**Kick-off: slim robot vacuum and mop with charging dock**

Our retail partners want an entry-level robot for flats with low beds and sofas. It vacuums and wet-wipes in one pass and returns to its dock. We plan 60,000 sets a year. The works cost should stay under €45 a set, with dock and adapter.

**Where it has to go**
- Under furniture with 65 mm of clear height.
- Turn on the spot in a gap of 360 mm; only soft parts may touch the sides.
- Over door strips and rug edges of 6 mm, at 0.2 m/s or more on the flat.
- Clean at least 10 mm past its hard body on both sides, for skirting boards.
- Stop at stairs. Notice a touch from the front or either side at no more than 5 N.

**What it has to do**
- 2,200 Pa suction, 180 ml of water, at least 150 ml of dust.
- Run 2.1 hours at a mean draw of 17 W on our 14.4 V battery platform, and recharge within 8 hours.
- Weigh no more than 2 kg dry, without the dock, so that one hand can carry it.

**What it has to fit**
- Our stock adapter: 19 V, 0.6 A, angled 5.5 × 2.1 mm plug.
- The dock stands with its back to a wall while the cord is plugged in, without wall screws.

**Conditions**
- Indoors, on hard floors and short carpet, with hair, grit and spilt water.
- The owner empties, refills and washes it without tools. A repairer can change the battery with a screwdriver.
- Household appliance safety to IEC 60335-1 and 60335-2-2.

Layout, processes and suppliers are open. Show me the main alternatives you rejected, and say plainly where a target is at risk.

## Design

### What a 65 mm gap leaves

I aim for 57 mm. The tallest stack is at the battery: 8 mm ground clearance, 2 mm door, 19 mm pack, foam and roof to 32.6 mm. The main board lies at 35 mm, its sockets end at 41.4 mm and the lid's hinge channel starts at 42.9 mm. Deck and lid fill the rest.

The load cases use the limits: 2 kg plus 0.18 kg of water is 21.4 N. I assume three quarters on the drive wheels, so 8 N each.

| Choice | Taken | Rejected, and why |
|---|---|---|
| Navigation | gyroscope and wheel counts | A laser turret needs about 20 mm above the lid; 8 mm is left. It also strains the €45. |
| Plan | rounded square, 300 mm, axle at its centre | Sharp corners would sweep 424 mm. A disc with the same turning circle is 20 mm wider. |
| Blower | flat, 26.4 mm high | On edge, its volute alone is about 71 mm high. |
| Water feed | two felt wicks | A pump adds a motor, hoses and a driver to the cost. |
| Side brushes | two | One cleans only one skirting board. |

The bin sits in the middle under the lid, the tank across the rear, and battery and board in front.

### Wheels that grip while the cloth still wipes

Fixed wheels would lift off on uneven floors. Each wheel therefore hangs on an arm pivoted 45 mm ahead of its axle, with 22° of travel: 45 × sin 22° = 17 mm of drop. The motor sits on the pivot axis, so its leads hardly move.

The arm spring is stretched by 15.4 mm at 0.66 N/mm, which gives 10.2 N. Its lever is 22 mm, so the tyre gets 10.2 × 22 / 45 = 5 N. The robot's weight holds the arms on their upper stops, and the rest presses caster and cloth down. At full drop about 2.3 N remains.

### Torque for a 6 mm edge

Three stages of 12 to 48 teeth give 64:1. A 6,400 rpm motor turns the 48 mm wheel at 100 rpm, or 0.25 m/s.

- **Needed on carpet:** 10% rolling resistance plus about 2 N of cloth drag is 4.1 N, or 0.05 N m a wheel.
- **Needed at the edge:** 8 N × 15.9 mm = 0.13 N m.
- **Available:** 2.4 mN m × 64 × 0.73 = 0.11 N m rated, and 0.22 N m at the current limit.
- **Last gear mesh:** 0.22 N m / 12 mm = 18 N; over 3.5 mm of face, module 0.5 and a form factor of 0.3, that is 35 MPa. Acetal and nylon bear this briefly.
- **Axle:** the wheel overhangs its inner bush by 10.5 mm; 8 N × 10.5 mm in a 3.95 mm shaft is 14 MPa. From this load that bush carries 14.5 N on 4 × 3 mm, or 1.2 MPa.

A free roller of 8 mm radius would need 3.9 times its load to climb 6 mm. The caster fork's cheeks are sloping skids meant to lift it first, but 6 mm up the roller stands 0.3 mm ahead of them and meets the edge alone. Their feet must reach about 5 mm further forward before release; the roller then has 3 mm left to climb, at 1.2 times its load.

### Air and dirt

The 58 mm impeller at 18,000 rpm has a tip speed of 55 m/s. Then ρu² is 3,600 Pa, so 2,200 Pa needs a pressure coefficient of 0.61, which is reasonable for a bought blower. Air runs through mouth, flap, bin, mesh, foam, pleated filter and duct. Five foam gaskets, cut 3 mm thick and squeezed to 2 mm, seal the joints.

Each side brush turns at 4,000 / 25 = 160 rpm, with 1.1 mN m × 25 × 0.8 = 0.022 N m. Its 72 mm reach passes the rubber strip by 14 mm.

### Water without a pump

The filler plug is airtight. Air enters only through a 1 mm hole above the cloth, against 4 × 0.072 / 0.001 = 290 Pa of surface tension. A drying cloth draws water; a wet one stops it. A 25° ramp ahead of the cloth lifts it over edges.

### Touch and stairs

The bumper moves back 4 mm on two springs of 0.11 N/mm: 1.6 N at first, 2.5 N at the end. Its posts float in diamond notches, so a side hit also pushes it back. Microswitches in both front corners tell left from right, and lugs on the chassis stop the bumper before the switches do. Three drop sensors look down at the front and front corners, the middle one about 30 mm ahead of the caster roller.

### Pieces and how 60,000 a year makes them

At this volume moulds pay for themselves, and clips, ribs and bosses cost almost nothing.

| Pieces | Material | Process | What it asks of the shape |
|---|---|---|---|
| Chassis, shell, bumper, bin, duct | ABS | injection moulding | 1.8 to 2.6 mm main walls, 0.6° draft, leaning shut-offs |
| Lid, front panel, windows | PC | injection moulding | polished outside, thin ribs |
| Tank halves | ABS | moulding, ultrasonic welding | tongue and energy director |
| Arms and covers | ABS | injection moulding | one pair of each, mirrored |
| Gears | acetal; nylon for the last | injection moulding | webs instead of solid discs |
| Motor pinions | brass | turning, broaching, hobbing | straight through teeth |
| Axles, caster stem | C10C steel | cold heading | rolled knurls |
| Tyres, brush hubs | TPE | overmoulding | a rib keys the tyre |
| Gaskets, wicks, cloth | foam, felt, fabric | die cutting | flat outlines |
| Pads, dock contacts | brass, phosphor bronze | stamping | constant thickness |

Motors, blower, pack, switches, catch, filter element and fasteners are bought.

### Power, leads and dock

17 W × 2.1 h is 35.7 Wh. Four 2.6 Ah cells in series hold 37.4 Wh. With every drive at its limit the robot draws 3.2 A, behind a 4 A fuse. The stock adapter feeds a 0.5 A charger.

The rear harnesses run beside the bin well to the board's edges. Leads to the 3.3 V boards have 1.5 mm pitch plugs and the others 2 mm, so they can't be swapped with a motor's. The adapter's plug lies in a niche under the dock, and four collars keep 4.5 mm behind it for the cord.

### Assembly and service

Arms and brush drives are built on the bench. The chassis takes pads, caster, inlet and sensors, then arms, covers and springs, brush drives, duct, blower and board. Bin and tank follow, then the shell, bumper, battery and brushes.

The owner lifts out the bin, pulls out the tank and peels off the cloth. The battery sits behind two screws and each brush on one. Reaching the main board means removing bumper and shell: twelve screws.

### Check against the brief

| Target | Verdict |
|---|---|
| 65 mm height | Met: 57 mm |
| 360 mm turning gap | Met: 324 mm over the rubber strip |
| 6 mm edges | To be tested, and at risk. The caster's skids must be lengthened first. On a strip narrower than about 85 mm the caster is down again when the inlet frame arrives. At 5 mm off the floor all over, the frame would hit such a strip, and rub by 0.1 mm on a rug edge. Ahead of its screws it therefore ends 6.3 mm up, like the chassis' gate dimple and the keel that guides the tank; this may cost suction. Where the 5 mm part begins, 14 mm ahead of the axle, the wheels have already lifted it by 1.3 mm. The tyres need grip of about 0.9 without a run-up, so the controller makes a stalled robot back off over floor just crossed and take one. The brush hubs, 3 mm off the floor, settle on a strip once the caster has left it; whether they slide off freely is to be tested |
| 0.2 m/s | Met: 0.25 m/s at rated motor speed |
| 10 mm past the body | Met: 16 mm on each side, 14 mm past the rubber strip |
| Stairs | Missed in reverse, to be tested forward. Nothing looks down at the rear, so the controller keeps reverse moves on floor already crossed. But the robot leaves its dock in reverse, even if set there by hand: a drop sensor in each rear corner, just ahead of the tank, must stop it while part of the cloth still rests on the floor, at the cost of two sensors and their leads. To be tested with a full tank |
| 5 N touch | Missed on the sides behind the axle, where there is no bumper. To be tested ahead of it: springs 2.5 N, plus switch force and friction. Each side behind the axle needs a sprung touch strip with its own switch, below the vents, charging socket and main switch, to be tested at 5 N too |
| 2,200 Pa | To be tested at the mouth; the blower is rated for just that, with nothing left for leaks. If the mouth gets less, a stronger blower is needed |
| 180 ml water | Met by estimate: 186 ml below the filler. The sump ends 4.5 mm inside the robot's rear outline; at 11.5 mm the tank would hold only 176 ml, and the 7 mm between add about 160 × 9 × 7 mm = 10 ml. A trial tank must be filled to confirm it |
| 150 ml dust | Met by volume: about 190 ml after step, filter and lid dish. Suction with a full bin is to be tested |
| 2.1 h | Met with new cells only: 37.4 / 17 = 2.2 h; a loss of 5% of capacity uses up the margin. To hold 2.1 h as the pack ages, it needs cells of more than 2.6 Ah; whether your battery platform offers them is still to be asked |
| 8 h recharge | To be tested: 2.6 / 0.5 = 5.2 h, plus the final taper |
| 2 kg dry | To be weighed: estimated 1.7 kg |
| Return to the dock | To be tested: infrared beacons, a funnel for the caster and two sprung contacts |
| Adapter; dock at a wall | Met if the plug's angled body is no more than 13 mm high: matching socket, plug inside the outline, no wall screws |
| No tools for the owner, screwdriver for the battery | Met |
| Hair, grit, spilt water, short carpet | To be tested. Felt washers guard the brush bearings, and the closed hinge channel keeps spills off the main board. But the gap round the button leads down to it, and needs a seal |
| IEC 60335 | To be tested; fuses, pack protection and main switch are provided |
| €45 | Not costed, so at risk: parts, moulds, assembly, dock and adapter must be priced before release. Wicks, brushed motors and no turret serve it; the added drop sensors and touch strips weigh on it |

The wick feed can't be adjusted by the user. I accept that for the cost. Whether it keeps the cloth evenly damp through a whole run, and doesn't drip in the dock, is to be tested.

The rear drop sensors and side touch strips are not yet in the model that follows. Still to be worked out are the sensors' seats between shell screws, side inserts and tank, the strips' guides and springs, and four more inputs on the main board. Both alter moulded parts and the board, and hold up their release. The caster's longer skids and the button's seal are not in the model yet either. Until the sensors are in, keep trial robots away from stairs.

design.py (build123d, millimetres) builds the pieces and their assembly, and ends with product, the parts list, where each made piece names the folder of its shop programs. Its other words: bodies: what moves as one, the first standing still; joins: how the copies of a body hold; joints: a tree, each at 0 in the pose drawn; stops: copies that meet at the end of a range; couples: gears, screws, belts and cables; followers: pushed along until they touch; rolls: how it runs on the floor; springs: their two ends; cables: drawn only; order: each copy with the way it comes from, and how far; show: about six seconds of the product at work; along: threaded on before the wire is fixed; limbs: a latch, tab or flap that bends as part of its piece; yearly: how many are made in a year; spec: the ratings, loads, sizes and flows of such a product; drives: what moves each axis; tools: tool points with their payload. Part 1 of 4:

FILE: design.py
"""Slim robot vacuum and mop with its charging dock. x: to its right, y: forward, z: up from the floor."""

import itertools
import math
from functools import cache

from build123d import *


# ---- Mouldings in general
WALL = 2
DRAFT = 0.6
ROOT_R, THIN_R, SHOW_R = 1, 0.7, 0.5  # inside corners: half the wall, half a thin wall, and a quarter of the wall behind a face that would show sink
GATE_RELIEF = 0.4  # a seat is relieved so deep where it takes a piece's gate
SHUT_OFF = 3.6  # the lean of an edge where the mould's halves shut on each other
SHUT_LEAN = math.tan(math.radians(SHUT_OFF))
LEAN = 0.015  # the side walls lean in by this much a millimetre
PILOT = {2.2: 1.75, 2.9: 2.3}  # cored holes for thread-forming screws
CLEAR = {2.2: 2.5, 2.9: 3.2}
PIN = 2  # plain and grooved pins, also the motors' shafts
PIN_TIGHT, PIN_FREE = 1.988, 2.15
SHAFT_FLAT, BOND = 0.8, 0.04  # the flat on the motors' shafts, from their axis; play for the retaining compound

# ---- The plan: a square of side arcs and corner arcs. "Inset" is the distance in from this outline.
HALF, SIDE_R, CORNER_R = 150, 250, 110
CORNER = (math.sqrt(2 * (SIDE_R - CORNER_R) ** 2 - (SIDE_R - HALF) ** 2) - (SIDE_R - HALF)) / 2
HEIGHT = 57
BELLY, FLOOR = 8, 10  # the chassis' underside and inside
SKIRT, EAVE, CREASE, CROWN = 12, 45, 51, 56.6  # the shell's lower edge, top of its wall, crease and highest line
DECK, CEILING = 53, 51
CROWN_INSET, CROWN_FALL = 17.5, 0.5  # the ring's highest line, and its bevel from there to the groove
PANEL_INSET, PANEL_UNDER, SEAM = 28, 55, 60
SHELL_END, BUMPER_END, GAP_SLANT = -6, 2, 0.43
SHELL_SCREWS = [(50, 113), (84, 69.5), (113, -62), (100, -92)]  # on each side
SHELL_JOINT = 42
GAP_WALL = (7.7, 10, 16)  # inset, front end and lower edge of the wall that closes the bumper's gap

# ---- Lid and button
HINGE_Y, HINGE_Z, HINGE_X, LID_OPEN = 54.3, 51.5, 92, 95
KNUCKLE, FORK_L, FORK_SCREW = 6, 16, (5.5, 52.6)
LID_EDGE = SEAM - 0.2
TROUGH = (116, 50, 63, 45.3)  # half width, rear, front and floor of the channel that the lid's edge dips into
CATCH_Y, CATCH, CATCH_L, STRIKE = -75, 8, 18, (8, 0.5)  # the push-push catch's place, width and length, and its steel plate on the lid
CATCH_PRESS, CATCH_POP = 1, 5  # pressed in so far, it lets go and lifts the lid's rear edge 7 mm, clear of the ring
LID_PRESS = math.degrees(math.atan(CATCH_PRESS / (HINGE_Y - CATCH_Y)))
PANEL_PEGS, PEG_HOLE, PEG_SLOT = [(-70, 90), (70, 90)], 3.1, 4.7  # a round hole places the panel, and a slot only keeps it from turning
BUTTON_Y, BUTTON, BUTTON_TRAVEL = 88, 18, 0.25
BUTTON_FLOAT, BUTTON_LOW = 0.25, DECK + 0.6  # play under the panel, so that it never holds the key down; the flange's underside
KEY_BOARD, KEY_Z, KEY_SCREW_X, KEY_CLIP = (40, 18), 44.4, 15.5, (-24, 112)

# ---- Side inserts and vents
PORT_ANGLE, PORT_Z, PORT_L, PORT_H, JACK_AT = -26, 31, 56, 22, -13
VENT_Z, VENT_PITCH, VENTS, VENT_H, VENT_Y, VENT_L = 24, 4.5, 4, 1.3, -32, 41

# ---- Bumper
BUMPER_LOW, SHOULDER, BUMPER_WALL, BUMPER_TRAVEL = 13, 49, 2.6, 4
WINDOW_END, WINDOW_Z, WINDOW_H, WINDOW_T = 17, 31.5, 21, 1.5
RUBBER_END, RUBBER_LOW, RUBBER_TOP, RUBBER_T = 14, 14, 18.3, 2
END_LIP, END_REBATE, END_REBATE_TOP = 0.6, 0.8, 46  # the tapered rebate inside each end
BUMPER_FLOAT = (2.3, 1.7)  # pushed from a side it gives so far sideways, and so far back
LEDGE, LEDGE_TOP, LEDGE_BACK = 13.3, 15.3, 4.5  # the chassis' raised front rim
RIM_INSET, RIM_BACK = 5.3, 2.9  # its edge, which leaves the bumper room to float
POSTS, POST_D, POST_TOP = [(141.3, 24), (48, 137.6)], 7.8, 42  # on each side
CENTRING_PEG, CENTRING_D = (61, 130.8), 2.6  # on each side
BUMP_SPRING_X, BUMP_SPRING_Z, BUMP_SEAT_Y, BUMP_SPRING_L = 26, 26, 126, 18.6
BUMP_SWITCH_ANGLE, BUMP_SWITCH_INSET, BUMP_SWITCH_Z = 45, 7.6, 27  # one in each front corner; its plunger has travel left when the bumper stops
CORNER_STOP_W, CORNER_STOP_INSET = 24, BUMPER_WALL + 0.1  # the rim's lug under each switch, and the line of the bumper's wall that it meets

# ---- Tank
TANK_HALF, TANK_FRONT, TANK_SEAM, TANK_TOP, TANK_WALL = 110, -110, 27, 44.8, 1.8
TONGUE, WELD = 1.2, 0.3  # the seam's tongue, and the energy director on it, which melts down in the welding
SUMP_HALF, SUMP_INSET, CLOTH_T, MOP_FRONT = 80, 4.5, 3, -68
MOP_HALF = SUMP_HALF - (SKIRT - CLOTH_T - WALL) * SHUT_LEAN  # the sump's sides lean in to the cloth's plate
CLOTH_FREE = 3.5  # the floor squeezes the cloth to CLOTH_T
TAPE, TAPES = (50, 10, 0.6), [(42, -77), (-42, -77), (0, -129)]  # hook-and-loop strips
RAMP_ANGLE, RAMP_FOOT, RAMP_TOP = 25, 1, BELLY - 0.3  # lifts the mop over sills and rugs
RAMP_NOSE = MOP_FRONT + (RAMP_TOP - RAMP_FOOT) / math.tan(math.radians(RAMP_ANGLE))
KEEL_W, KEEL_LOW, KEEL_PLAY = 2.4, 6.3, 0.25  # the keel under the chassis alone guides the tank; it clears a 6 mm door strip
FIN_X, FIN_T, FIN_FRONT, TANK_PLAY = 90, 3, -99, 1.5  # the fins only carry it; they and the sump have play at their sides
AIR_HOLE, AIR_HOLE_D = (15, -118), 1
WICKS, WICK_D, WICK_L, FILLER = [(-38, -121), (38, -121)], 6, 6, (62, -126)
LATCH_HALF, LATCH_Y, LATCH_Z, LATCH_PRESS = 26, -121, 47.3, 9
LATCH_FLOOR, LATCH_UNDER, LATCH_TOP, LATCH_SPRING_Y = 36.6, 45.7, 47.5, -137
LATCH_RIB_X, LATCH_DIP = 15, 31.5  # the ribs under the latch, and the lower edge of the dip below it
BARB_X, BARB_Y = (16, 24), -139.5

# ---- Wheel modules
WHEEL_R, WHEEL_W, WHEEL_X, RIM_R, TREADS = 24, 14, 98, 20.5, 20
MODULE, PINION, WHEEL_TEETH, SHIFT, BACKLASH = 0.5, 12, 48, 0.3, 0.08
STAGE = MODULE * (PINION + WHEEL_TEETH) / 2
PIVOT_Y, ARM_DROP = 3 * STAGE, 22
ARM_X, ARM_W, ARM_R, ARM_LID = 113, 14.5, 14.5, 1.8
LEVEL, LEVEL_STEP, GEAR_W, GEAR_L = 2.4, 3.8, 3.2, 7.5  # the first gear's place in the arm, the step to the next, face width, length
ARM_SCREWS = [(10, 0), (-PIVOT_Y - 17, 0)]
SLEEVE_R, TRUNNION_D, LUG_T, LUG_TOP = 13.7, 8, 3.9, 24.7
AXLE_D, AXLE_TIP_D, AXLE_SEAT_D = 3.95, 3.8, 4.5
BUSH, BUSH_BOSS, BUSH_TIGHT = (4, 6, 3), 4, 5.92  # each bush is pressed home against a lip
WELL = [(96.6, -26), (131.9, -26), (131.9, 60.3), (112.6, 60.3), (112.6, 28), (96.6, 28)]
WELL_WALL, COVER_TOP = 1.9, 41
COVER_SCREWS = [(102, -33), (127, -33), (105.5, 63)]
ARM_SPRING_X, ARM_SPRING_Z, ARM_SPRING_D, ARM_SPRING_WIRE = 124.3, 46, 6, 0.8
HOOK_Y, HOOK_D, HOOK_ROOT = -12, 3.6, ARM_SPRING_X - 3.2  # the pegs that the spring's loops hang on
HOOK_ARM, HOOK_LIP = ARM_SPRING_Z - WHEEL_R, 1.2  # the peg's height over the pivot; the lips at the pegs' ends
LIFT_SWITCH = (116.8, 32.9)
CAN_D, CAN_SCREW, WHEEL_CAN_L, BRUSH_CAN_L = 24.4, 8.5, 30.8, 18
SWITCH, SWITCH_PEG, PLUNGER, PLUNGER_TRAVEL = (8.6, 6, 4.8), 2.4, 3.3, 2

# ---- Side brushes
BRUSH_X, BRUSH_Y, BRUSH_R, BRUSH_ANGLE, BRUSH_ARMS = 94, 88, 72, 81, 3
BRUSH_MODULE, BRUSH_TEETH, CASE_ANGLE = 0.4, 60, 45
BRUSH_STAGE = BRUSH_MODULE * (PINION + BRUSH_TEETH) / 2
CASE_LOW, CASE_TOP, CASE_WALL, CASE_R = 15.6, 24.5, 1.5, 14.8
CASE_SCREWS = [(BRUSH_STAGE, -19), (BRUSH_STAGE, 19)]
BRUSH_ARM_Z, BRUSH_ARM_L, HUB_LOW, HUB_TOP, SQUARE = 5.3, 30, 3, 12.5, 4.2
BRUSH_KNEE, BRUSH_TILT = 20, 10  # from here the arms point down, so that the floor bends the tufts' tips up by 4.5 mm

# ---- Underside
CASTER_Y, TRAIL, ROLLER_R, ROLLER_W, CASTER_ROOF, CASTER_BOSS = 113, 6, 8, 10, 23.7, 34
STEM_D, STEM_LOW = 4, 19.5
THRUST_R, STEM_PLAY = 2.8, 0.3  # the fork's narrow ring that carries the nose, and the play under the stem's clip
BAY, BAY_ROOF, PACK, DOOR_SCREW = (38, 24, 92.5), 30.8, (74, 67, 19), (45.5, 60)
NICHE, NICHE_Y = -45.5, 66.5  # the bay's side niche for the pack's connector: its outer wall and rear end
SKID_X, SKID_W, SKID_Y = 15.4, 2.2, (126.5, 140.5)  # beside the front sensor's opening: they lift the nose onto a step
PAD_X, PAD_Y, PAD, PAD_T, PAD_TAB, PAD_CORNER = 30, 110, (14, 14), 0.4, 4, 1.5
MOUTH, DUCT_TOP, INLET_SCREW, LIP_Y = (50, 4, 17), 23, (60, 10), -1
TOWER_R = 0.7  # at the feet of the slender bosses
GATE_Y = -18  # the dimple that the chassis is gated on

# ---- Air path
BIN, BIN_TOP, BIN_WALL, BIN_STEP = (81.5, -31.5, 21.5), 47, 2, 25
OUTLET = (-42, 28.5, 66, 23)  # middle x and z, width and height of the bin's outlet
FILTER, FILTER_WEDGE, FILTER_TAB = (72.6, 34.5, 12), 0.3, (24, 8)
BAIL, BAIL_Y, BAIL_Z, BAIL_D, BAIL_BEND, BAIL_END = (36, 21), -9, 51.2, 1.6, 3, 27  # the bin's handle: half width and reach, axis, wire, and where its ends stop
FLAP_Z, FLAP_T = BIN_STEP + BIN_WALL, 0.5
DUCT_FACE, DUCT_LOW, DUCT_HIGH, DUCT_SCREWS = -33.5, 21.8, 46, [(-60, -62), (20, -48), (70, -73)]
DUCT_SEAT = DUCT_LOW - 1.5  # the top of the duct's ears: their screws' heads stay clear of the blower, which floats on its grommets
FAN_X, FAN_Y, FAN_LOW, FAN_H, EYE_D, IMPELLER_D = 45, -73, 23.8, 22, 26, 58
FAN_EAR_R, FAN_EARS, FAN_MOUNT = 42.5, (146, 207, 335), 31
GASKET_T, GASKET_GAP = 3, 2  # as cut and as squeezed: soft semi-closed EPDM foam, which then presses with less than 10 kPa
GROMMET_NECK, SLEEVE_D, SLEEVE_L = 6.4, 4.5, 6.5

# ---- Boards and sensors
BOARD, BOARD_Y, BOARD_Z, BOARD_T, BOARD_HOLE = (108, 76), 66, 35, 1.6, (49.5, 33)
SENSOR_ANGLE, SENSOR_INSET, SENSOR_CASE, SENSOR_EAR, SENSOR_TOP = 27, 14.5, (26, 10), -9, 31
SENSOR_BOARD, SENSOR_LOW, SENSOR_PLANE = (22.6, 29), 15, -1.4
BAFFLE_X, BAFFLE_TOP = (2.7, 4.4), 40  # the walls between emitters and receivers
SPEAKER, SPEAKER_D = (-66, -88), 28
PLUG_PITCH = {"PH": 2, "ZH": 1.5}  # JST series
SOCKET_SIZE = {"PH": (3.9, 7.6, 4.8), "ZH": (4.5, 6, 3.7)}  # width beyond the outer ways, depth, height
PLUG_DEPTH = {"PH": 4.8, "ZH": 3.5}  # in its socket
# name: edge of the main board, place along it, ways. Battery and 19 V inlets have housings that fit nowhere else.
SOCKETS = {"main switch": ("left", -25.5, 2), "speaker": ("left", -18.5, 2), "battery": ("left", -8.5, 5), "left wheel": ("left", 5.5, 6), "left lift": ("left", 16.5, 2), "left brush": ("left", 23.5, 2),
           "jack": ("right", -17.5, 3), "fan": ("right", -7.5, 4), "right wheel": ("right", 5.5, 6), "right lift": ("right", 16.5, 2), "right brush": ("right", 23.5, 2),
           "left sensor": ("front", -36, 6), "left bump": ("front", -24, 2), "pads": ("front", -16, 3), "front sensor": ("front", -2, 6), "button": ("front", 13, 4), "right bump": ("front", 24, 2), "right sensor": ("front", 36, 6)}
# The leads that feed 3.3 V boards take the smaller series, so that they can't change places with a wheel's or the fan's.
SERIES = {name: "ZH" if name.endswith(("sensor", "button")) else "PH" for name in SOCKETS}

# ---- Dock
DOCK_HALF, DOCK_TOP, DOCK_BACK, DOCK_FRAME, DOCK_NOSE = 80, 66, 179, 169, 153
DOCK_BAY, DOCK_FACE, DOCK_GLASS = 69, 52, 21  # half widths of the window at its root and its front, and its lower edge; it runs up to the visor's top
DOCK_PLATE, DOCK_TOE, DOCK_LANE, DOCK_FUNNEL = 6, 86, 17, 29  # the plate; half widths of the caster's lane and of its mouth
DOCK_SCREWS, DOCK_STANDOFF = [(-45, 14), (45, 14), (-45, 57), (45, 57)], 4.5
DOCK_NICHE, DOCK_JACK = (21, 162.2, 15.5), (-11, 169.5)  # half width, front and ceiling of the niche for the adapter's angled plug; the socket in it
DOCK_FEET, FOOT = [(-45, 98), (45, 98), (-68, 171), (68, 171)], (8, 3)
DOCK_BOARD, DOCK_BOARD_Y, DOCK_BOARD_Z, DOCK_BOARD_SCREW = (84, 22), 173, 41, 37.5
BEACON_X, BEACON_Z, BEACON_EDGE, BEACON_SLIT = 8, 44, 0.9, 1.2  # the side beacons, the edges that cut their beams off, and the middle one's slit
LEAF_ROOT, LEAF_EYE, LEAF_HOLE, LEAF_W, LEAF_T, LEAF_BEND = 161, 167, 1.4, 8, 0.6, 2  # each leaf presses with 1.1 N


# ======================================================================== sketches and features


def both(places):
    """The places and their mirror images on the left."""
    return [(side * x, y) for x, y in places for side in (1, -1)]


def polar(r, angle, centre=(0, 0)):
    return centre[0] + r * math.cos(math.radians(angle)), centre[1] + r * math.sin(math.radians(angle))


def lean(inset, z):
    """The inset of a leaning side wall at the height z."""
    return inset + (z - SKIRT) * LEAN


def shape(*corners):
    """A polygon; a third number rounds that corner."""
    turning = sum(a[0] * b[1] - a[1] * b[0] for a, b in zip(corners, corners[1:] + corners[:1]))
    with BuildSketch() as sketch:
        Polygon(*[c[:2] for c in corners[::1 if turning > 0 else -1]], align=None)
        for corner in corners:
            if len(corner) > 2 and corner[2]:
                fillet(sketch.vertices().sort_by_distance((*corner[:2], 0))[0], corner[2])
    return sketch.sketch


def rect(x0, x1, y0, y1, r=0):
    return shape((x0, y0, r), (x1, y0, r), (x1, y1, r), (x0, y1, r))


def rects(w, h, places=((0, 0),), r=0):
    with BuildSketch() as sketch, Locations(*places):
        RectangleRounded(w, h, r) if r else Rectangle(w, h)
    return sketch.sketch


def discs(d, places=((0, 0),)):
    with BuildSketch() as sketch, Locations(*places):
        Circle(d / 2)
    return sketch.sketch


def slots(length, width, places=((0, 0),), angle=0):
    with BuildSketch() as sketch, Locations(*places):
        SlotOverall(length, width, rotation=angle)
    return sketch.sketch


def grown(sketch, by):
    """The sketch, offset outward."""
    with BuildSketch() as result:
        add(sketch)
        offset(amount=by, kind=Kind.INTERSECTION)
    return result.sketch


@cache
def outline(inset):
    """The robot's plan, set in."""
    joint = polar(SIDE_R - inset, math.degrees(math.atan2(CORNER, CORNER + SIDE_R - HALF)), (HALF - SIDE_R, 0))
    with BuildSketch() as sketch:
        with BuildLine():
            for quarter in range(4):
                at = lambda x, y: Vector(x, y).rotate(Axis.Z, 90 * quarter)
                RadiusArc(at(joint[0], -joint[1]), at(*joint), inset - SIDE_R)
                RadiusArc(at(*joint), at(joint[1], joint[0]), inset - CORNER_R)
        make_face()
    return sketch.sketch


def prism(sketch, z0, z1, draft=DRAFT, on=Plane.XY):
    """The sketch at z0, extruded to z1; it narrows on the way by the draft."""
    solids = extrude(sketch.faces(), amount=abs(z1 - z0), dir=(0, 0, 1), taper=draft, mode=Mode.PRIVATE).solids()
    return [(s if z1 > z0 else s.mirror(Plane.XY)).moved(on.location * Pos(0, 0, z0)) for s in solids]


def pad(sketch, z0, z1, draft=DRAFT, on=Plane.XY):
    add(prism(sketch, z0, z1, draft, on))


def pocket(sketch, z0, z1, draft=DRAFT, on=Plane.XY):
    add(prism(sketch, z0, z1, draft, on), mode=Mode.SUBTRACT)


def trim(sketch, z0, z1, draft=DRAFT, on=Plane.XY):
    add(prism(sketch, z0, z1, draft, on), mode=Mode.INTERSECT)


def edges_at(solid, z):
    return [edge for edge in solid.edges() if all(abs((edge @ t).Z - z) < 0.001 for t in (0, 0.5, 1))]


def edges_near(solid, points):
    return [min(solid.edges(), key=lambda edge: edge.distance_to(point)) for point in points]


def capped(sketch, z0, z1, r=ROOT_R, draft=DRAFT):
    """A prism whose edges are rounded at its end z1."""
    return [solid.fillet(r, edges_at(solid, z1)) for solid in prism(sketch, z0, z1, draft)]


def footed(sketch, z0, z1, r=ROOT_R, floor=None, on=Plane.XY):
    """A prism that is rounded into the face that it stands on: at z0, or at floor if it starts behind that face."""
    floor, feet = z0 if floor is None else floor, []
    slab = prism(rects(4 * HALF, 4 * HALF), floor, floor - math.copysign(HEIGHT, z1 - z0), 0)[0]
    for solid in prism(sketch, z0, z1):
        whole = solid.fuse(slab).solid()
        feet += whole.fillet(r, [edge for edge in edges_at(whole, floor) if edge.length < 3 * HALF]).cut(slab).solids()
    return [foot.moved(on.location) for foot in feet]


def cored(screw, places, z0, z1, on=Plane.XY):
    """Tapered pilot holes for thread-forming screws, from their mouths at z0."""
    return prism(discs(PILOT[screw] + min(abs(z1 - z0), 9) * math.tan(math.radians(DRAFT)), places), z0, z1, DRAFT, on)


def pilots(screw, places, z0, z1, on=Plane.XY):
    add(cored(screw, places, z0, z1, on), mode=Mode.SUBTRACT)


def turned(*profile):
    """A profile of (radius, z) revolved about z."""
    return revolve(Plane.XZ * shape(*profile), Axis.Z, mode=Mode.PRIVATE)


def band(*profile):
    """A profile of (inset, z), swept round the plan."""
    section = shape(*profile).face()
    joint = math.degrees(math.atan2(CORNER, CORNER + SIDE_R - HALF))
    faces = []
    for centre, radius, start, arc in (((HALF - SIDE_R, 0), SIDE_R, -joint, 2 * joint), ((CORNER, CORNER), CORNER_R, joint, 90 - 2 * joint)):
        inward = -Vector(*polar(1, start))
        place = Plane((*polar(radius, start, centre), 0), x_dir=inward, z_dir=inward.cross(Vector(0, 0, 1)))
        faces += [Face.revolve(edge, arc, Axis((*centre, 0), (0, 0, 1))) for edge in (place * section).edges()]
    solid = Solid(Shell([face.rotate(Axis.Z, 90 * quarter) for face in faces for quarter in range(4)])).fix()
    return solid.clean()


def body(*profile):
    """The solid inside a profile of (inset, z) that runs from its bottom to its top."""
    inner = 40
    with BuildPart() as part:
        add(band((inner, profile[0][1]), *profile, (inner, profile[-1][1])))
        pad(outline(inner), profile[0][1], profile[-1][1], 0)
    return part.part


def behind(y):
    """The plan behind the slanted gap that starts at y on each side."""
    knee = 120
    edge = lambda x: y + (HALF - x) * GAP_SLANT
    return shape((-170, -170), (170, -170), (170, edge(170)), (knee, edge(knee)), (-knee, edge(knee)), (-170, edge(170)))


def ahead(y):
    return rect(-170, 170, -20, 170) - behind(y)


def mirrored(part, about=Plane.YZ):
    with BuildPart() as result:
        add(part)
        mirror(about=about, mode=Mode.REPLACE)
    return result.part


@cache
def gear(module, teeth, shift):
    """Involute teeth of 20 degrees. A pinion has a tooth on the x axis, a wheel a gap."""
    pitch, alpha = module * teeth / 2, math.radians(20)
    base, tip, root = pitch * math.cos(alpha), pitch + module * (1 + shift), pitch - module * (1.25 - shift)
    involute = lambda a: math.tan(a) - a
    thick = module * (math.pi / 2 + 2 * shift * math.tan(alpha)) - BACKLASH / 2
    half = lambda r: math.degrees(thick / 2 / pitch + involute(alpha) - involute(math.acos(min(base / r, 1))))
    foot = max(root, base)
    radii, step = (foot, (foot + tip) / 2, tip), 360 / teeth
    with BuildLine() as tooth:
        for side in (-1, 1):
            ThreePointArc(*[polar(r, side * half(r)) for r in radii])
            if foot > root + 0.1:
                Line(polar(root, side * half(foot)), polar(foot, side * half(foot)))
        low = root if foot > root + 0.1 else foot
        Line(polar(tip, -half(tip)), polar(tip, half(tip)))
        Line(polar(low, half(foot)), polar(low, step - half(foot)))
    first = 0 if teeth == PINION else step / 2
    return Sketch([Face(Wire([edge.rotate(Axis.Z, first + k * step) for k in range(teeth) for edge in tooth.edges()]))])


# ======================================================================== places

ALONG_X = Plane.YZ  # sketches in (y, z)
ALONG_Y = Plane((0, 0, 0), x_dir=(-1, 0, 0), z_dir=(0, 1, 0))  # sketches in (-x, z)
SIDES = (1, -1)


def port_plane(side):
    """On the side wall in the middle of an oval insert; z points out, y up."""
    x, y = polar(CORNER_R, PORT_ANGLE, (CORNER, -CORNER))
    out = Vector(side * math.cos(math.radians(PORT_ANGLE)), math.sin(math.radians(PORT_ANGLE)))
    return Plane((side * x, y, PORT_Z), x_dir=Vector(0, 0, 1).cross(out), z_dir=out)


def corner_place(side, inset, angle):
    """In a front corner; y points out."""
    x, y = polar(CORNER_R - inset, angle, (CORNER, CORNER))
    return Pos(side * x, y) * Rot(0, 0, side * (angle - 90))


def sensor_place(side):
    """A sensor case at the front (0) or on a side; y points out."""
    return corner_place(side, SENSOR_INSET, SENSOR_ANGLE) if side else Pos(0, HALF - SENSOR_INSET)


def bump_switch_place(side):
    return corner_place(side, BUMP_SWITCH_INSET, BUMP_SWITCH_ANGLE)


def brush_place(side):
    """A brush's gear case; x points from the post to the motor."""
    return Pos(side * BRUSH_X, BRUSH_Y) * Rot(0, 0, 90 + side * CASE_ANGLE)


def arm_place(side, stage=0, depth=0):
    """On a shaft of a wheel arm, counted from the motor, and so far out from its inner face; z points out."""
    return Plane((side * (ARM_X + depth), PIVOT_Y - stage * STAGE, WHEEL_R), x_dir=(0, 1, 0), z_dir=(side, 0, 0)).location


def socket_place(name):
    """A socket's mouth on the main board's edge, in the board's coordinates; y points out."""
    edge, along, _ = SOCKETS[name]
    return {"left": Pos(-BOARD[0] / 2, along) * Rot(0, 0, 90), "right": Pos(BOARD[0] / 2, along) * Rot(0, 0, -90), "front": Pos(along, BOARD[1] / 2)}[edge]


def spot(place, x, y, z=0):
    return tuple((place * Pos(x, y, z)).position)


FORK_SCREWS = both([(HINGE_X + x, y) for x, y in both([FORK_SCREW])])
FAN_SCREWS = [polar(FAN_EAR_R, a, (FAN_X, FAN_Y)) for a in FAN_EARS]
BOARD_HOLES = both([(BOARD_HOLE[0], -BOARD_HOLE[1]), BOARD_HOLE])
BOARD_SCREWS = [(x, y + BOARD_Y) for x, y in BOARD_HOLES]
SENSOR_SCREWS = [spot(sensor_place(side), 0, SENSOR_EAR)[:2] for side in (0, *SIDES)]
BRUSH_SCREWS = [spot(brush_place(side), *p)[:2] for side in SIDES for p in CASE_SCREWS]


# ======================================================================== top shell, panels and button


@cache
def shell_room():
    """The room under the top shell."""
    with BuildPart() as room:
        add(body((WALL, SKIRT), (lean(WALL, EAVE), EAVE - 0.4, ROOT_R), (4.7, CREASE - 1.6, ROOT_R), (CROWN_INSET, CROWN - 2.3), (19.8, CROWN - 2.6, ROOT_R), (20.8, CEILING - 0.5)))
        trim(behind(SHELL_END - WALL - 0.2), SKIRT, HEIGHT)
        ends = [edge for edge in room.edges() if abs(edge.center().X) > HALF - CROWN_INSET and edge.center().Y > SHELL_END - 2 * WALL and edge.center().Z > SKIRT + 1]
        fillet(ends, THIN_R)
        add(body((9.6, SKIRT), (10.2, 45.7, ROOT_R), (21.5, CEILING)))
    return room.part


@cache
def shell_trough():
    half, rear, front, floor = TROUGH
    return [*capped(rect(-half, half, rear, front, 1.5), DECK, floor), *prism(rects(FORK_L + 0.6, 3, both([(HINGE_X, rear + 1.5)])), DECK, floor)]  # square where the forks sit


@cache
def shell_notches():
    """The tank's bay and the latch's notch in the rear wall."""
    return [*prism(rect(-TANK_HALF - 0.8, TANK_HALF + 0.8, -170, -105), SKIRT - 1, EAVE + 0.1),
            *prism(rect(-LATCH_HALF - 0.9, LATCH_HALF + 0.9, -170, BARB_Y - 1.7), EAVE - 1, LATCH_Z + 2.9, SHUT_OFF),
            *prism(rect(-LATCH_HALF - 0.6, LATCH_HALF + 0.6, -170, -140) - outline(5), EAVE - 1, DECK)]


def make_top_shell():
    half, rear, front, floor = TROUGH
    with BuildPart() as shell:
        # side wall, chamfer and ring, as far as the bumper's gap; ahead of it the deck dips under the bumper
        add(body((0, SKIRT), (lean(0, EAVE), EAVE, 3), (3.2, CREASE, 1.5), (CROWN_INSET, CROWN, 1.5), (21, CROWN - CROWN_FALL, 1), (22.4, DECK, 0.6), (24, DECK)))
        trim(behind(SHELL_END), SKIRT, HEIGHT)
        add(front_deck())
        add(gap_walls())
        add(shell_room(), mode=Mode.SUBTRACT)
        add(shell_notches(), mode=Mode.SUBTRACT)
        # ribs that the tank's latch catches behind
        pad(rects(BARB_X[1] - BARB_X[0], 1.6, both([(sum(BARB_X) / 2, BARB_Y - 1.1)])), CREASE + 0.9, LATCH_TOP + 0.3)
        # bin opening, with room for the hooks of its lid
        pocket(rect(-BIN[0] - 7, BIN[0] + 7, BIN[1] - 1.5, BIN[2] + 1.5, 4), DECK, CEILING, 0)
        # hinge channel: it is shut below, and keeps spills off the main board
        channel = rect(-half - 1.8, half + 1.8, rear - 1.8, front + 1.8, 3.3)
        pad(channel, CEILING + 0.5, CEILING)
        add([solid.fillet(WALL, edges_at(solid, floor - 2.4)) for solid in footed(channel, CEILING + 0.5, floor - 2.4, SHOW_R, CEILING)])
        add(shell_trough(), mode=Mode.SUBTRACT)
        # the open lid's edge stops on these ribs, and the hinge forks sit between them
        swing = math.radians(LID_OPEN)
        stop = HINGE_Y + (LID_EDGE - HINGE_Y) * math.cos(swing) + (PANEL_UNDER - HINGE_Z) * math.sin(swing)
        ribs = footed(rects(2 * half - 8, 1.8, [(0, stop - 0.9)]), floor - 0.5, floor + 1.8, 0.3, floor)
        add(Part(ribs) - prism(rects(FORK_L + 0.3, 4, both([(HINGE_X, stop - 0.9)])), floor, DECK, 0))
        pocket(discs(CLEAR[2.2], FORK_SCREWS), floor, floor - 2.4, 0)
        # screw bosses
        add(footed(discs(6.4, both(SHELL_SCREWS)), CEILING, SHELL_JOINT, SHOW_R))
        pilots(2.9, both(SHELL_SCREWS), SHELL_JOINT, CEILING + 0.4)
        add(footed(discs(4.6, both([(KEY_SCREW_X, BUTTON_Y)])), CEILING, KEY_Z + BOARD_T))
        pilots(2.2, both([(KEY_SCREW_X, BUTTON_Y)]), KEY_Z + BOARD_T, CEILING + 0.6)
        # two ribs pinch the button's lead, and take the pull off its solder
        pad(rects(5, 1.4, [(KEY_CLIP[0], KEY_CLIP[1] + s * 1.6) for s in SIDES]), CEILING + 0.5, KEY_Z)
        # holes for the button's stem and light, the panel's pegs, and the lid's catch
        pocket(discs(15, [(0, BUTTON_Y)]) + discs(PEG_HOLE, PANEL_PEGS[:1]) + slots(PEG_SLOT, PEG_HOLE, PANEL_PEGS[1:]), DECK, CEILING, 0)
        pad(rects(CATCH + 7, CATCH + 7, [(0, CATCH_Y)], 2), CEILING + 0.5, CEILING - 1)
        pocket(rects(CATCH + 2.4, CATCH + 2.4, [(0, CATCH_Y)]), DECK, DECK - 1, 0)
        pocket(rects(CATCH + 0.1, CATCH + 0.1, [(0, CATCH_Y)]), DECK - 1, CEILING - 1, 0)
        # oval openings and vents
        for side in SIDES:
            pocket(slots(PORT_L, PORT_H), 2, -8, 0, port_plane(side))
            # the opening's front end is eased for the slide
            eased = slots(40, PORT_H, [(port_plane(side).origin.Y + 7.8, PORT_Z)])
            pocket(eased + slots(VENT_L, VENT_H, [(VENT_Y, VENT_Z + k * VENT_PITCH) for k in range(VENTS)]), side * 120, side * (HALF + 1), 0, ALONG_X)
    return shell.part


def past_gap_walls(top):
    """Ahead of the gap walls' ends, which lean forward."""
    _, end, low = GAP_WALL
    lean_to = lambda z: (end + (z - low) * SHUT_LEAN, z)
    return Part(prism(shape(lean_to(0), (170, 0), (170, top), (lean_to(48)[0], top), lean_to(48)), -170, 170, 0, ALONG_X))


def front_deck():
    with BuildPart() as deck:
        add(body((10.3, 45), (10.3, 47.9), (21, DECK)))
        trim(outline(16) + (outline(10) & rect(-HALF, HALF, -20, 20)), 40, HEIGHT, 0)
        add(past_gap_walls(HEIGHT) - prism(outline(16), 40, HEIGHT + 1, 0), mode=Mode.SUBTRACT)
    return deck.part


def gap_walls():
    """Set back behind the gap between shell and bumper."""
    inset, end, low = GAP_WALL
    with BuildPart() as walls:
        add(band((inset, low), (inset + 0.6, 46.8), (11, 48), (11, low)))
        trim(rect(-170, 170, SHELL_END + 2, 2 * end), low, HEIGHT)
        add(past_gap_walls(HEIGHT), mode=Mode.SUBTRACT)
    return walls.part


@cache
def panel_disc():
    """Both panels before the seam parts them: a plate with a rounded edge and a rim that stands on the deck."""
    return body((PANEL_INSET, DECK), (PANEL_INSET + 0.1, HEIGHT, 1)) - body((PANEL_INSET + 1.6, DECK), (PANEL_INSET + 1.65, PANEL_UNDER))


def make_front_panel():
    edge = SEAM + 0.3
    with BuildPart() as panel:
        add(panel_disc())
        # the edge is bevelled underneath for the lid's swing
        trim(shape((edge, HEIGHT + 1), (edge, HEIGHT - 0.5), (edge + 1.5, PANEL_UNDER), (edge + 3.5, PANEL_UNDER), (edge + 3.6, DECK - 1), (HALF, DECK - 1), (HALF, HEIGHT + 1)), -HALF, HALF, 0, ALONG_X)
        pad(rects(200, 1.2, [(0, SEAM + 7)]) + rects(1.2, 42, both([(30, BUTTON_Y)])), PANEL_UNDER, DECK, 0)  # ribs for the tape
        pad(discs(3, PANEL_PEGS), PANEL_UNDER, CEILING + 0.2)
        pocket(rects(BUTTON + 0.6, BUTTON + 0.6, [(0, BUTTON_Y)], 6.8), HEIGHT, PANEL_UNDER, 0)
    return panel.part


def lid_relief():
    """Under the lid's rim and ribs: room to press it in and free the catch."""
    rise = lambda y: DECK + (HINGE_Y - y) * math.tan(math.radians(LID_PRESS))
    return prism(shape((-HALF, DECK - 2), (TROUGH[1], DECK - 2), (TROUGH[1], rise(TROUGH[1])), (-HALF, rise(-HALF))), -HALF, HALF, 0, ALONG_X)


def make_lid():
    edge = LID_EDGE
    with BuildPart() as lid:
        add(panel_disc())
        trim(shape((-HALF, DECK - 1), (TROUGH[1] - 0.1, DECK - 1), (TROUGH[1], PANEL_UNDER), (edge, PANEL_UNDER), (edge, HEIGHT, 0.6), (edge - 2, HEIGHT), (edge - 2, HEIGHT + 1), (-HALF, HEIGHT + 1)), -HALF, HALF, 0, ALONG_X)
        # ribs, the strike plate's seat and hinge knuckles
        pad(rects(190, 1.2, [(0, -50), (0, 36)]), PANEL_UNDER, DECK + 0.2, 0)
        pad(discs(STRIKE[0] + 2.6, [(0, CATCH_Y)]) - discs(STRIKE[0] + 0.2, [(0, CATCH_Y)]), PANEL_UNDER, PANEL_UNDER - STRIKE[1], 0)
        add(lid_relief(), mode=Mode.SUBTRACT)
        knuckle = shape((HINGE_Y - 2.6, PANEL_UNDER), (HINGE_Y - 2.5, HINGE_Z - 2.5, 2.4), (HINGE_Y + 2.5, HINGE_Z - 2.5, 2.4), (HINGE_Y + 2.6, PANEL_UNDER)) - discs(PIN_TIGHT, [(HINGE_Y, HINGE_Z)])
        for x, _ in both([(HINGE_X, 0)]):
            pad(knuckle, x - KNUCKLE / 2, x + KNUCKLE / 2, 0, ALONG_X)
    return lid.part


def fork_pilots():
    return cored(2.2, both([FORK_SCREW]), TROUGH[3], TROUGH[3] + 4.6)


def make_hinge_fork():
    """Pinned to the lid on the bench, then screwed into the channel from below."""
    rear, front, floor, top = TROUGH[1] + 0.2, HINGE_Y + 2.6, TROUGH[3], HINGE_Z + 2.6
    with BuildPart() as fork:
        pad(shape((rear, floor), (front, floor), (front - 0.1, top, 2.4), (rear + 0.1, top, 2.4)), -FORK_L, FORK_L, 0, ALONG_X)
        trim(rects(FORK_L, 20, [(0, HINGE_Y)]), floor, top + 1)
        pocket(rects(KNUCKLE + 0.6, 20, [(0, HINGE_Y)]), top + 1, HINGE_Z - 3.2)
        pocket(discs(PIN_FREE, [(HINGE_Y, HINGE_Z)]), -FORK_L, FORK_L, 0, ALONG_X)
        add(fork_pilots(), mode=Mode.SUBTRACT)
    return fork.part


def make_button():
    flange = PANEL_UNDER - BUTTON_FLOAT
    with BuildPart() as button:
        pad(rects(BUTTON, BUTTON, r=6.5), flange, HEIGHT, 0)
        fillet(button.edges().group_by(Axis.Z)[-1], 0.6)
        pad(rects(BUTTON + 3, BUTTON + 3, r=8), BUTTON_LOW, flange, 0)
        pocket(rects(BUTTON - 3, BUTTON - 3, r=5), BUTTON_LOW, HEIGHT - 1.6, 0)
        pad(discs(3), HEIGHT - 1.6, KEY_Z + BOARD_T + 5)  # stem on the switch
    return button.part


@cache
def oval_plate():
    """An insert's plate, flush with the wall, and its flange behind the wall; in the right insert's coordinates."""
    home = port_plane(1).location.inverse()
    layer = lambda a, b: band((lean(a, 15), 15), (lean(b, 15), 15), (lean(b, EAVE), EAVE), (lean(a, EAVE), EAVE)).moved(home)
    with BuildPart() as plate:
        add(Part(prism(slots(PORT_L - 0.3, PORT_H - 0.3), 2, -10, 0)) & layer(0, WALL + 0.5))
        add(Part(prism(slots(PORT_L + 3.6, PORT_H + 3.6), 2, -10, 0)) & layer(WALL + 0.05, WALL + 1.3))
    return plate.part


def make_socket_insert():
    """Takes a 5.5 x 2.1 DC socket with an M8 neck."""
    at = [(JACK_AT, 0)]
    dish = discs(15, at) + shape((JACK_AT - 4, 6.3), (JACK_AT - 12, 0, 2.5), (JACK_AT - 4, -6.3))
    with BuildPart() as insert:
        add(oval_plate())
        pad(discs(19, at) + slots(16, 11, [(JACK_AT - 4.5, 0)]), -3.6, -5.3, 0)
        pocket(discs(16, at), -5.3, -8, 0)  # the nut's flat seat, let into the curved flange
        pocket(dish, 0.5, -3.6, 3)
        pocket(discs(8.2, at), 0, -6, 0)
    return insert.part


def make_switch_insert():
    """Takes a rocker switch for a cut-out of 13.5 x 8.5."""
    at = [(-JACK_AT, 0)]
    with BuildPart() as insert:
        add(mirrored(oval_plate()))
        pad(rects(20.4, 16, at, 2.5), -3, -6.6, 1)
        pocket(rects(17, 12.6, at, 1.2), 0.5, -5, 1)
        pocket(rects(13.5, 8.5, at), 0, -7, 0)
    return insert.part


# ======================================================================== bumper


def wall_band(outer, inner, low, top):
    return band((lean(outer, low), low), (lean(inner, low), low), (lean(inner, top), top), (lean(outer, top), top))


@cache
def window_blank(gap=0):
    """The dark band seen from the side; it widens a little toward the front, which is its draft."""
    r, flare = WINDOW_H / 2 - gap, 140 * math.tan(math.radians(DRAFT))
    middle = WINDOW_END + WINDOW_H / 2
    with BuildSketch() as side:
        with BuildLine():
            ThreePointArc((middle, WINDOW_Z + r), (middle - r, WINDOW_Z), (middle, WINDOW_Z - r))
            Polyline((middle, WINDOW_Z - r), (middle + 140, WINDOW_Z - r - flare), (middle + 140, WINDOW_Z + r + flare), (middle, WINDOW_Z + r))
        make_face()
    return Part(prism(side.sketch, -180, 180, 0, ALONG_X))


@cache
def window_recess():
    """Its lower ledge is relieved in the middle for the window's gate."""
    middle = Part(prism(rect(-9, 9, 0, 170), 0, WINDOW_Z, 0))
    return window_blank() + (Pos(0, 0, -GATE_RELIEF) * window_blank() & middle)


@cache
def bumper_room():
    return body((lean(BUMPER_WALL, BUMPER_LOW), BUMPER_LOW), (lean(BUMPER_WALL, SHOULDER), SHOULDER - 1.2, 1), (11, SHOULDER + 1.8), (CROWN_INSET, CROWN - 2.3), (19.9, CROWN - 2.6), (20, DECK + 0.2), (24, DECK + 0.2))


@cache
def bumper_rebates():
    """Inside each end; its flank leans across the wall, and gives the mould's halves room to shut at an angle."""
    with BuildPart() as rebates:
        add(body((lean(END_LIP, BUMPER_LOW), BUMPER_LOW), (lean(BUMPER_WALL + 0.1, END_REBATE_TOP), END_REBATE_TOP)))
        trim(behind(BUMPER_END + END_REBATE), BUMPER_LOW, END_REBATE_TOP)
    return rebates.part


def make_bumper():
    seat = BUMP_SEAT_Y + BUMP_SPRING_L
    # ribs beside and above each spring's end keep it on its seat
    ribs = [*prism(rects(1.7, 8, both([(BUMP_SPRING_X + s * 3.4, seat + 1.2) for s in SIDES])), CREASE, BUMP_SPRING_Z - 4),
            *prism(rects(1.7, 8, both([(BUMP_SPRING_X, seat + 1.2)])), CREASE, BUMP_SPRING_Z + 2.8)]
    with BuildPart() as bumper:
        add(body((lean(0, BUMPER_LOW), BUMPER_LOW), (lean(0, SHOULDER), SHOULDER, 2), (CROWN_INSET, CROWN, 1.5), (20.9, CROWN - CROWN_FALL, 1.2), (21.9, DECK + 0.2), (23, DECK + 0.2)))
        add(bumper_room() - ribs, mode=Mode.SUBTRACT)
        trim(ahead(BUMPER_END), BUMPER_LOW, HEIGHT + 1)
        add(bumper_rebates(), mode=Mode.SUBTRACT)
        add(window_recess() & wall_band(-1, WINDOW_T, 15, 47), mode=Mode.SUBTRACT)
        # openings for the sensors behind the window
        pocket(rect(-12, 12, 30.5, 41, 2), 140, 152, 0, ALONG_Y)
        pocket(rects(18.5, 10.5, both([(133.25, 35.75)]), 2), 72, 110, 0, ALONG_Y)
        # bosses for the strip's posts, and seats for the springs
        pad(discs(4.8, both(POSTS)), SHOULDER + 1.4, POST_TOP)
        pilots(2.2, both(POSTS), POST_TOP, SHOULDER)
        pad(rects(6, 6, both([(BUMP_SPRING_X, seat + 2.76)])) & outline(2.15), SHOULDER - 0.6, BUMPER_LOW)
    return bumper.part


def make_bumper_window():
    with BuildPart() as window:
        add(wall_band(0, WINDOW_T, 15, 47))
        add(window_blank(0.15), mode=Mode.INTERSECT)
    return window.part


def make_rubber_strip():
    low, top = RUBBER_LOW, RUBBER_TOP
    with BuildPart() as strip:
        add(band((lean(0, low), low), (lean(0, top), top), (-RUBBER_T, top - 0.4, 1.2), (-RUBBER_T, low + 0.4, 1.2)))
        trim(rect(-170, 170, RUBBER_END, 170), low - 1, top + 1, 0)
    return strip.part


@cache
def post_bores():
    return prism(discs(5.5, both(POSTS)), BUMPER_LOW - WALL, POST_TOP - 1.5)


def make_retaining_strip():
    """Screwed up against the bumper; its tabs lie under the chassis' rim, and its posts and pegs float in the rim's notches."""
    low = BUMPER_LOW - WALL
    tabs = rects(8, 22, both([(POSTS[0][0] + 0.5, POSTS[0][1])]), 2) + rects(22, 11, both([(POSTS[1][0], POSTS[1][1] + 0.6)]), 2)
    tabs += rects(8, 13, both([(CENTRING_PEG[0], CENTRING_PEG[1] + 5)]), 2)
    with BuildPart() as strip:
        pad((outline(0.2) - outline(4.6) + (tabs & outline(1))) & ahead(BUMPER_END), low, BUMPER_LOW, 0)
        pad(discs(POST_D, both(POSTS)), BUMPER_LOW, POST_TOP)
        pad(discs(CENTRING_D, both([CENTRING_PEG])), BUMPER_LOW, LEDGE_TOP + 0.4, 0)
        add(post_bores(), mode=Mode.SUBTRACT)
        pocket(discs(CLEAR[2.2], both(POSTS)), POST_TOP, POST_TOP - 2, 0)
    return strip.part


def float_notches(d, places, shift):
    """What a post sweeps as the bumper floats: a diamond, whose front flanks centre it again."""
    aside, back = BUMPER_FLOAT
    diamond = shape((0, 0), (aside, -back), (0, -BUMPER_TRAVEL), (-aside, -back))
    with BuildSketch() as notches:
        with Locations(*[(x, y + shift) for x, y in places]):
            add(diamond)
        offset(amount=d / 2 + abs(shift))
    return notches.sketch


# ======================================================================== tank


def tank_plan(inset, stock=0):
    return outline(inset) & rect(-TANK_HALF + inset, TANK_HALF - inset, -170, TANK_FRONT - inset + stock)


def sump_plan(inset, stock=0):
    return outline(SUMP_INSET + inset) & rect(-SUMP_HALF + inset, SUMP_HALF - inset, -170, TANK_FRONT - 0.3 - inset + stock)


def ahead_of_tank(low):
    """The tank's front wall leans back, as it stands over the cloth's plate."""
    face = lambda z: TANK_FRONT - 0.05 - z * math.tan(math.radians(DRAFT))
    return prism(shape((face(low), low), (0, low), (0, TANK_TOP), (face(TANK_TOP), TANK_TOP)), -HALF, HALF, 0, ALONG_X)


def sump_flanks(low):
    """Between the sump's leaning sides."""
    foot = SUMP_HALF - (SKIRT - low) * SHUT_LEAN
    return prism(shape((-foot, low), (foot, low), (SUMP_HALF, SKIRT), (-SUMP_HALF, SKIRT)), -170, 0, 0, ALONG_Y)


def tank_corners():
    """A tapered chamfer on each front corner, inside the shell."""
    corner = lambda side, z, y: Pos(0, 0, z) * shape(*[(side * x, v) for x, v in ((TANK_HALF - 8, y + 4), (TANK_HALF, y), (HALF, y), (HALF, y + 4))])
    foot = TANK_FRONT - 0.2
    return [loft([corner(side, SKIRT, foot), corner(side, TANK_SEAM, foot - 1.05)], ruled=True, mode=Mode.PRIVATE) for side in SIDES]


def mop_plan(front, r):
    return outline(SUMP_INSET) & shape((-MOP_HALF, -170), (MOP_HALF, -170), (MOP_HALF, front, r), (-MOP_HALF, front, r))


def mop_ramp():
    """From just under the belly down to the cloth's front edge, which it shields."""
    run = lambda rise: rise / math.tan(math.radians(RAMP_ANGLE))
    plate, crest = CLOTH_T + WALL, RAMP_NOSE - 4
    section = shape((MOP_FRONT, RAMP_FOOT), (MOP_FRONT + run(0.5), RAMP_FOOT), (RAMP_NOSE, RAMP_TOP - 0.5), (RAMP_NOSE, RAMP_TOP), (crest, RAMP_TOP), (crest - run(RAMP_TOP - plate), plate), (MOP_FRONT, plate))
    with BuildPart() as ramp:
        pad(section, -HALF, HALF, 0, ALONG_X)
        trim(mop_plan(RAMP_NOSE + 1, 8), RAMP_FOOT, BELLY)
    return ramp.part

def make_tank_body():
    plate, groove, tape_top = CLOTH_T + WALL, KEEL_W / 2 + KEEL_PLAY, CLOTH_T + 2 * TAPE[2]
    with BuildPart() as tank:
        pad(tank_plan(0.1, 1), TANK_SEAM, SKIRT)
        # tongue and energy director of the ultrasonic weld
        pad(tank_plan(1.1), TANK_SEAM, TANK_SEAM + TONGUE, 0)
        pad(tank_plan(1.2), TANK_SEAM + TONGUE, TANK_SEAM + TONGUE + WELD, 40)
        pocket(tank_plan(1.55), TANK_SEAM + TONGUE + WELD, TANK_SEAM + TONGUE, 40)
        add(Part(prism(sump_plan(0, 1), SKIRT, CLOTH_T)) & Part(sump_flanks(0)))
        add([*ahead_of_tank(0), *tank_corners()], mode=Mode.SUBTRACT)
        fillet([edge for edge in edges_at(tank.part, SKIRT) if edge.center().Y < TANK_FRONT - 3 and sump_plan(-0.5).face().is_inside((edge @ 0.5) - (0, 0, SKIRT))], ROOT_R)
        # the plate that carries the cloth, with its ramp, and ribs that bear on the belly
        pad(mop_plan(0, 0) & rect(-HALF, HALF, TANK_FRONT - 3, MOP_FRONT), CLOTH_T, plate, 0)
        fillet(ShapeList(edges_at(tank.part, plate)).filter_by(Axis.X).sort_by(Axis.Y)[0], ROOT_R)
        add(mop_ramp())
        pad(rects(1.4, 34, both([(SUMP_HALF - 7, MOP_FRONT - 22)])), plate, RAMP_TOP, 0)
        # the groove for the keel, with a flared mouth
        pad(rect(-groove - 1.6, groove + 1.6, TANK_FRONT - 0.8, RAMP_NOSE - 4), plate, RAMP_TOP, 0)
        pocket(rect(-groove, groove, TANK_FRONT, RAMP_NOSE), BELLY, plate, 0)
        flare = [(groove, RAMP_NOSE - 8), (groove, RAMP_NOSE - 4), (groove + 4, RAMP_NOSE + 1)]
        pocket(shape(*flare, *[(-x, y) for x, y in reversed(flare)]), BELLY, 0, 0)
        for x, _ in both([(FIN_X, 0)]):  # fins with tapered noses
            flank = [(FIN_T / 2, TANK_FRONT - 1), (FIN_T / 2, FIN_FRONT - 3), (FIN_T / 2 - 0.8, FIN_FRONT)]
            pad(shape(*[(x + w, y) for w, y in flank], *[(x - w, y) for w, y in reversed(flank)]), SKIRT, TANK_SEAM - 1)
        add(tank_room(), mode=Mode.SUBTRACT)
        # recesses for the hook strips
        pad(rects(TAPE[0] + 4, TAPE[1] + 4.4, TAPES, 1.5), CLOTH_T + 1, tape_top + TANK_WALL, 0)
        add(tape_recesses(), mode=Mode.SUBTRACT)
        pad(discs(WICK_D + 2.6, WICKS), CLOTH_T + 1, plate + 1.2)  # low, so that the wicks drain the sump
        pocket(discs(WICK_D - 0.6, WICKS), CLOTH_T, CLOTH_T + WICK_L, 0)
        # Air gets in only here, through the cloth and against 290 Pa of surface tension: a drying cloth draws water, a wet one stops it
        pocket(discs(AIR_HOLE_D, [AIR_HOLE]), CLOTH_T, plate, 0)
    return tank.part


def tape_recesses():
    return prism(rects(TAPE[0] + 0.4, TAPE[1] + 0.4, TAPES), CLOTH_T, CLOTH_T + 2 * TAPE[2], 0)


def rounded(plan):
    """A plan of the tank's inside, with round corners."""
    return plan.face().fillet_2d(ROOT_R + 0.4, [v for v in plan.vertices() if abs(v.X) > SUMP_HALF - 4])


@cache
def tank_room():
    upper = capped(rounded(tank_plan(TANK_WALL + 0.1)), TANK_SEAM + TONGUE, SKIRT + TANK_WALL, draft=1)
    return [*upper, *capped(rounded(sump_plan(TANK_WALL, -0.2)), SKIRT + TANK_WALL + ROOT_R, CLOTH_T + TANK_WALL, draft=1)]


@cache
def tank_recesses():
    """For the latch and for the plug's head."""
    return [*capped(rect(-LATCH_HALF - 0.6, LATCH_HALF + 0.6, -170, LATCH_Y - 5), TANK_TOP + 0.2, LATCH_FLOOR, SHOW_R), *prism(slots(29, 19, [(FILLER[0] - 5, FILLER[1])]), TANK_TOP + 0.2, TANK_TOP - 1.8)]


def make_tank_cover():
    """It stands on the energy director, as before the welding"""
    seam, ceiling = TANK_SEAM + WELD, TANK_TOP - TANK_WALL
    room = capped(rounded(tank_plan(TANK_WALL + 0.1)), seam, ceiling, draft=1)
    latch_box = footed(rect(-LATCH_HALF - 2.4, LATCH_HALF + 2.4, -170, LATCH_Y - 3.2, WALL), TANK_TOP - 1, LATCH_FLOOR - TANK_WALL, floor=ceiling)
    with BuildPart() as cover:
        pad(tank_plan(0.1), seam, TANK_TOP)
        pocket(tank_plan(1.05), seam, seam + TONGUE, 0)
        add(room, mode=Mode.SUBTRACT)
        add(Part(latch_box) & Part(prism(outline(1.2), TANK_TOP - 1, seam)))
        pad(slots(32.6, 22.6, [(FILLER[0] - 5, FILLER[1])]), TANK_TOP - 1, TANK_TOP - 3.8)
        add(tank_recesses(), mode=Mode.SUBTRACT)
        # the dip below the latch, and the two ribs under it
        pocket(rect(-LATCH_HALF - 0.5, LATCH_HALF + 0.5, -170, -140) - outline(0.7), LATCH_FLOOR, LATCH_DIP)
        add(footed(rects(1.6, 19, both([(LATCH_RIB_X, LATCH_Y - 14.2)])), LATCH_FLOOR, LATCH_FLOOR + 3.8, SHOW_R))
        pocket(discs(12, [FILLER]), TANK_TOP, TANK_TOP - 4, 0)
        # ears for the latch's pin and a peg for its spring
        ear = shape((LATCH_Y - 3.2, TANK_TOP), (LATCH_Y + 3.2, TANK_TOP), (LATCH_Y + 2.7, LATCH_Z + 2.7, 2.5), (LATCH_Y - 2.7, LATCH_Z + 2.7, 2.5)) - discs(PIN_TIGHT, [(LATCH_Y, LATCH_Z)])
        for side in SIDES:
            pad(ear, side * 11, side * 14, 0, ALONG_X)
        pad(discs(3.6, [(0, LATCH_SPRING_Y)]), LATCH_FLOOR, LATCH_FLOOR + 2, 5)
    return cover.part


def make_tank_latch():
    lip = 41
    with BuildPart() as latch:
        pad(outline(0.4) & rect(-LATCH_HALF, LATCH_HALF, -170, LATCH_Y - 6), lip, LATCH_TOP, 2)
        fillet(latch.edges().group_by(Axis.Z)[-1].sort_by(Axis.Y)[0], 1)
        add(capped(outline(2.4) & rect(-LATCH_HALF + 1.6, LATCH_HALF - 1.6, -170, LATCH_Y), lip, LATCH_UNDER, THIN_R, 2), mode=Mode.SUBTRACT)
        # hub, tail, barbs and the spring's peg
        lever = shape((LATCH_Y - 7, LATCH_UNDER), (LATCH_Y + 3, LATCH_UNDER), (LATCH_Y + 5, TANK_TOP), (LATCH_Y + 7, TANK_TOP), (LATCH_Y + 7, LATCH_TOP), (LATCH_Y - 7, LATCH_TOP))
        pad(lever + discs(4.6, [(LATCH_Y, LATCH_Z)]) - discs(PIN_FREE, [(LATCH_Y, LATCH_Z)]), -10.7, 10.7, 0, ALONG_X)
        for side in SIDES:
            pad(shape((BARB_Y, LATCH_TOP), (BARB_Y + 5, LATCH_TOP), (BARB_Y + 0.6, LATCH_TOP + 2.1), (BARB_Y, LATCH_TOP + 2.1)), side * BARB_X[0], side * BARB_X[1], 0, ALONG_X)
        pad(discs(3.6, [(0, LATCH_SPRING_Y)]), LATCH_UNDER, LATCH_UNDER - 2, 5)
    return latch.part


def make_fill_plug():
    """It shuts the tank airtight; the bead catches under the cover, and the tab pulls it out."""
    with BuildPart() as plug:
        add(turned((0, 1.5), (8.5, 1.5), (8.5, 0), (6.25, 0), (6.25, -2.1), (6.6, -2.6), (6.6, -3), (5.5, -5), (4, -5), (4, 0), (0, 0)))
        pad(slots(12, 7, [(-9, 0)]), 0, 1.5, 0)
    return plug.part


def make_wick():
    with BuildPart() as wick:
        pad(discs(WICK_D), 0, WICK_L, 0)
    return wick.part


def make_mop_cloth():
    with BuildPart() as cloth:
        pad(mop_plan(MOP_FRONT - 0.3, 3), 0, CLOTH_FREE, 0)
    return cloth.part


# ======================================================================== dock


def dock_section(inset, y):
    """The frame's outline, seen from the front."""
    half, low, top = DOCK_HALF - inset, DOCK_PLATE + min(inset, WALL) + (DOCK_BACK - y) * 0.011, DOCK_TOP - inset
    return ALONG_Y.offset(y) * shape((-half, low, 1), (half, low, 1), (half, top, max(8 - inset, 2)), (-half, top, max(8 - inset, 2)))


@cache
def dock_bay(back, low, top):
    """The three facets that stand out of the frame, set back by so much."""
    plan = shape((-DOCK_BAY, DOCK_FRAME + back), (-DOCK_FACE, DOCK_NOSE + back, 7), (DOCK_FACE, DOCK_NOSE + back, 7), (DOCK_BAY, DOCK_FRAME + back), (DOCK_BAY, DOCK_FRAME + 6), (-DOCK_BAY, DOCK_FRAME + 6))
    with BuildPart() as bay:
        pad(plan, low - 1, top + 1, 0)
        trim(shape((DOCK_NOSE - 2, low + 0.4), (DOCK_BACK, low), (DOCK_BACK, top), (DOCK_NOSE - 2, top - 0.4)), -HALF, HALF, 0, ALONG_X)
    return bay.part


def dock_apron(inset):
    """The foot of the frame sweeps forward."""
    with BuildPart() as apron:
        loft([dock_section(inset, DOCK_BACK), dock_section(inset + 0.4, DOCK_NOSE)], ruled=True)
        trim(shape((157 + inset * 1.5, 0), (157 + inset * 1.5, DOCK_PLATE + 2.7), (DOCK_FRAME + 3 + inset * 0.8, 19 - inset * 0.6), (DOCK_BACK, 19 - inset * 0.6), (DOCK_BACK, 0)), -HALF, HALF, 0, ALONG_X)
    return apron.part


@cache
def dock_room():
    bay = dock_bay(3.8, DOCK_PLATE + WALL + 0.2, DOCK_TOP - 3.2)
    with BuildPart() as room:
        loft([dock_section(WALL, DOCK_BACK), dock_section(WALL + 0.1, DOCK_FRAME + 5), dock_section(4.6, DOCK_FRAME + WALL)], ruled=True)
        fillet(room.faces().sort_by(Axis.Y)[0].edges(), 0.8)
        add(bay.fillet(ROOT_R, [edge for face in bay.faces().filter_by(Axis.Z, tolerance=2) for edge in face.edges() if edge.center().Y < DOCK_FRAME]))
        add(dock_apron(WALL + 0.3))
    return room.part


def dock_joint(z):
    """Where housing and back wall meet; the wall leans by its draft."""
    return DOCK_BACK - 1 + (z - DOCK_PLATE) * math.tan(math.radians(DRAFT))
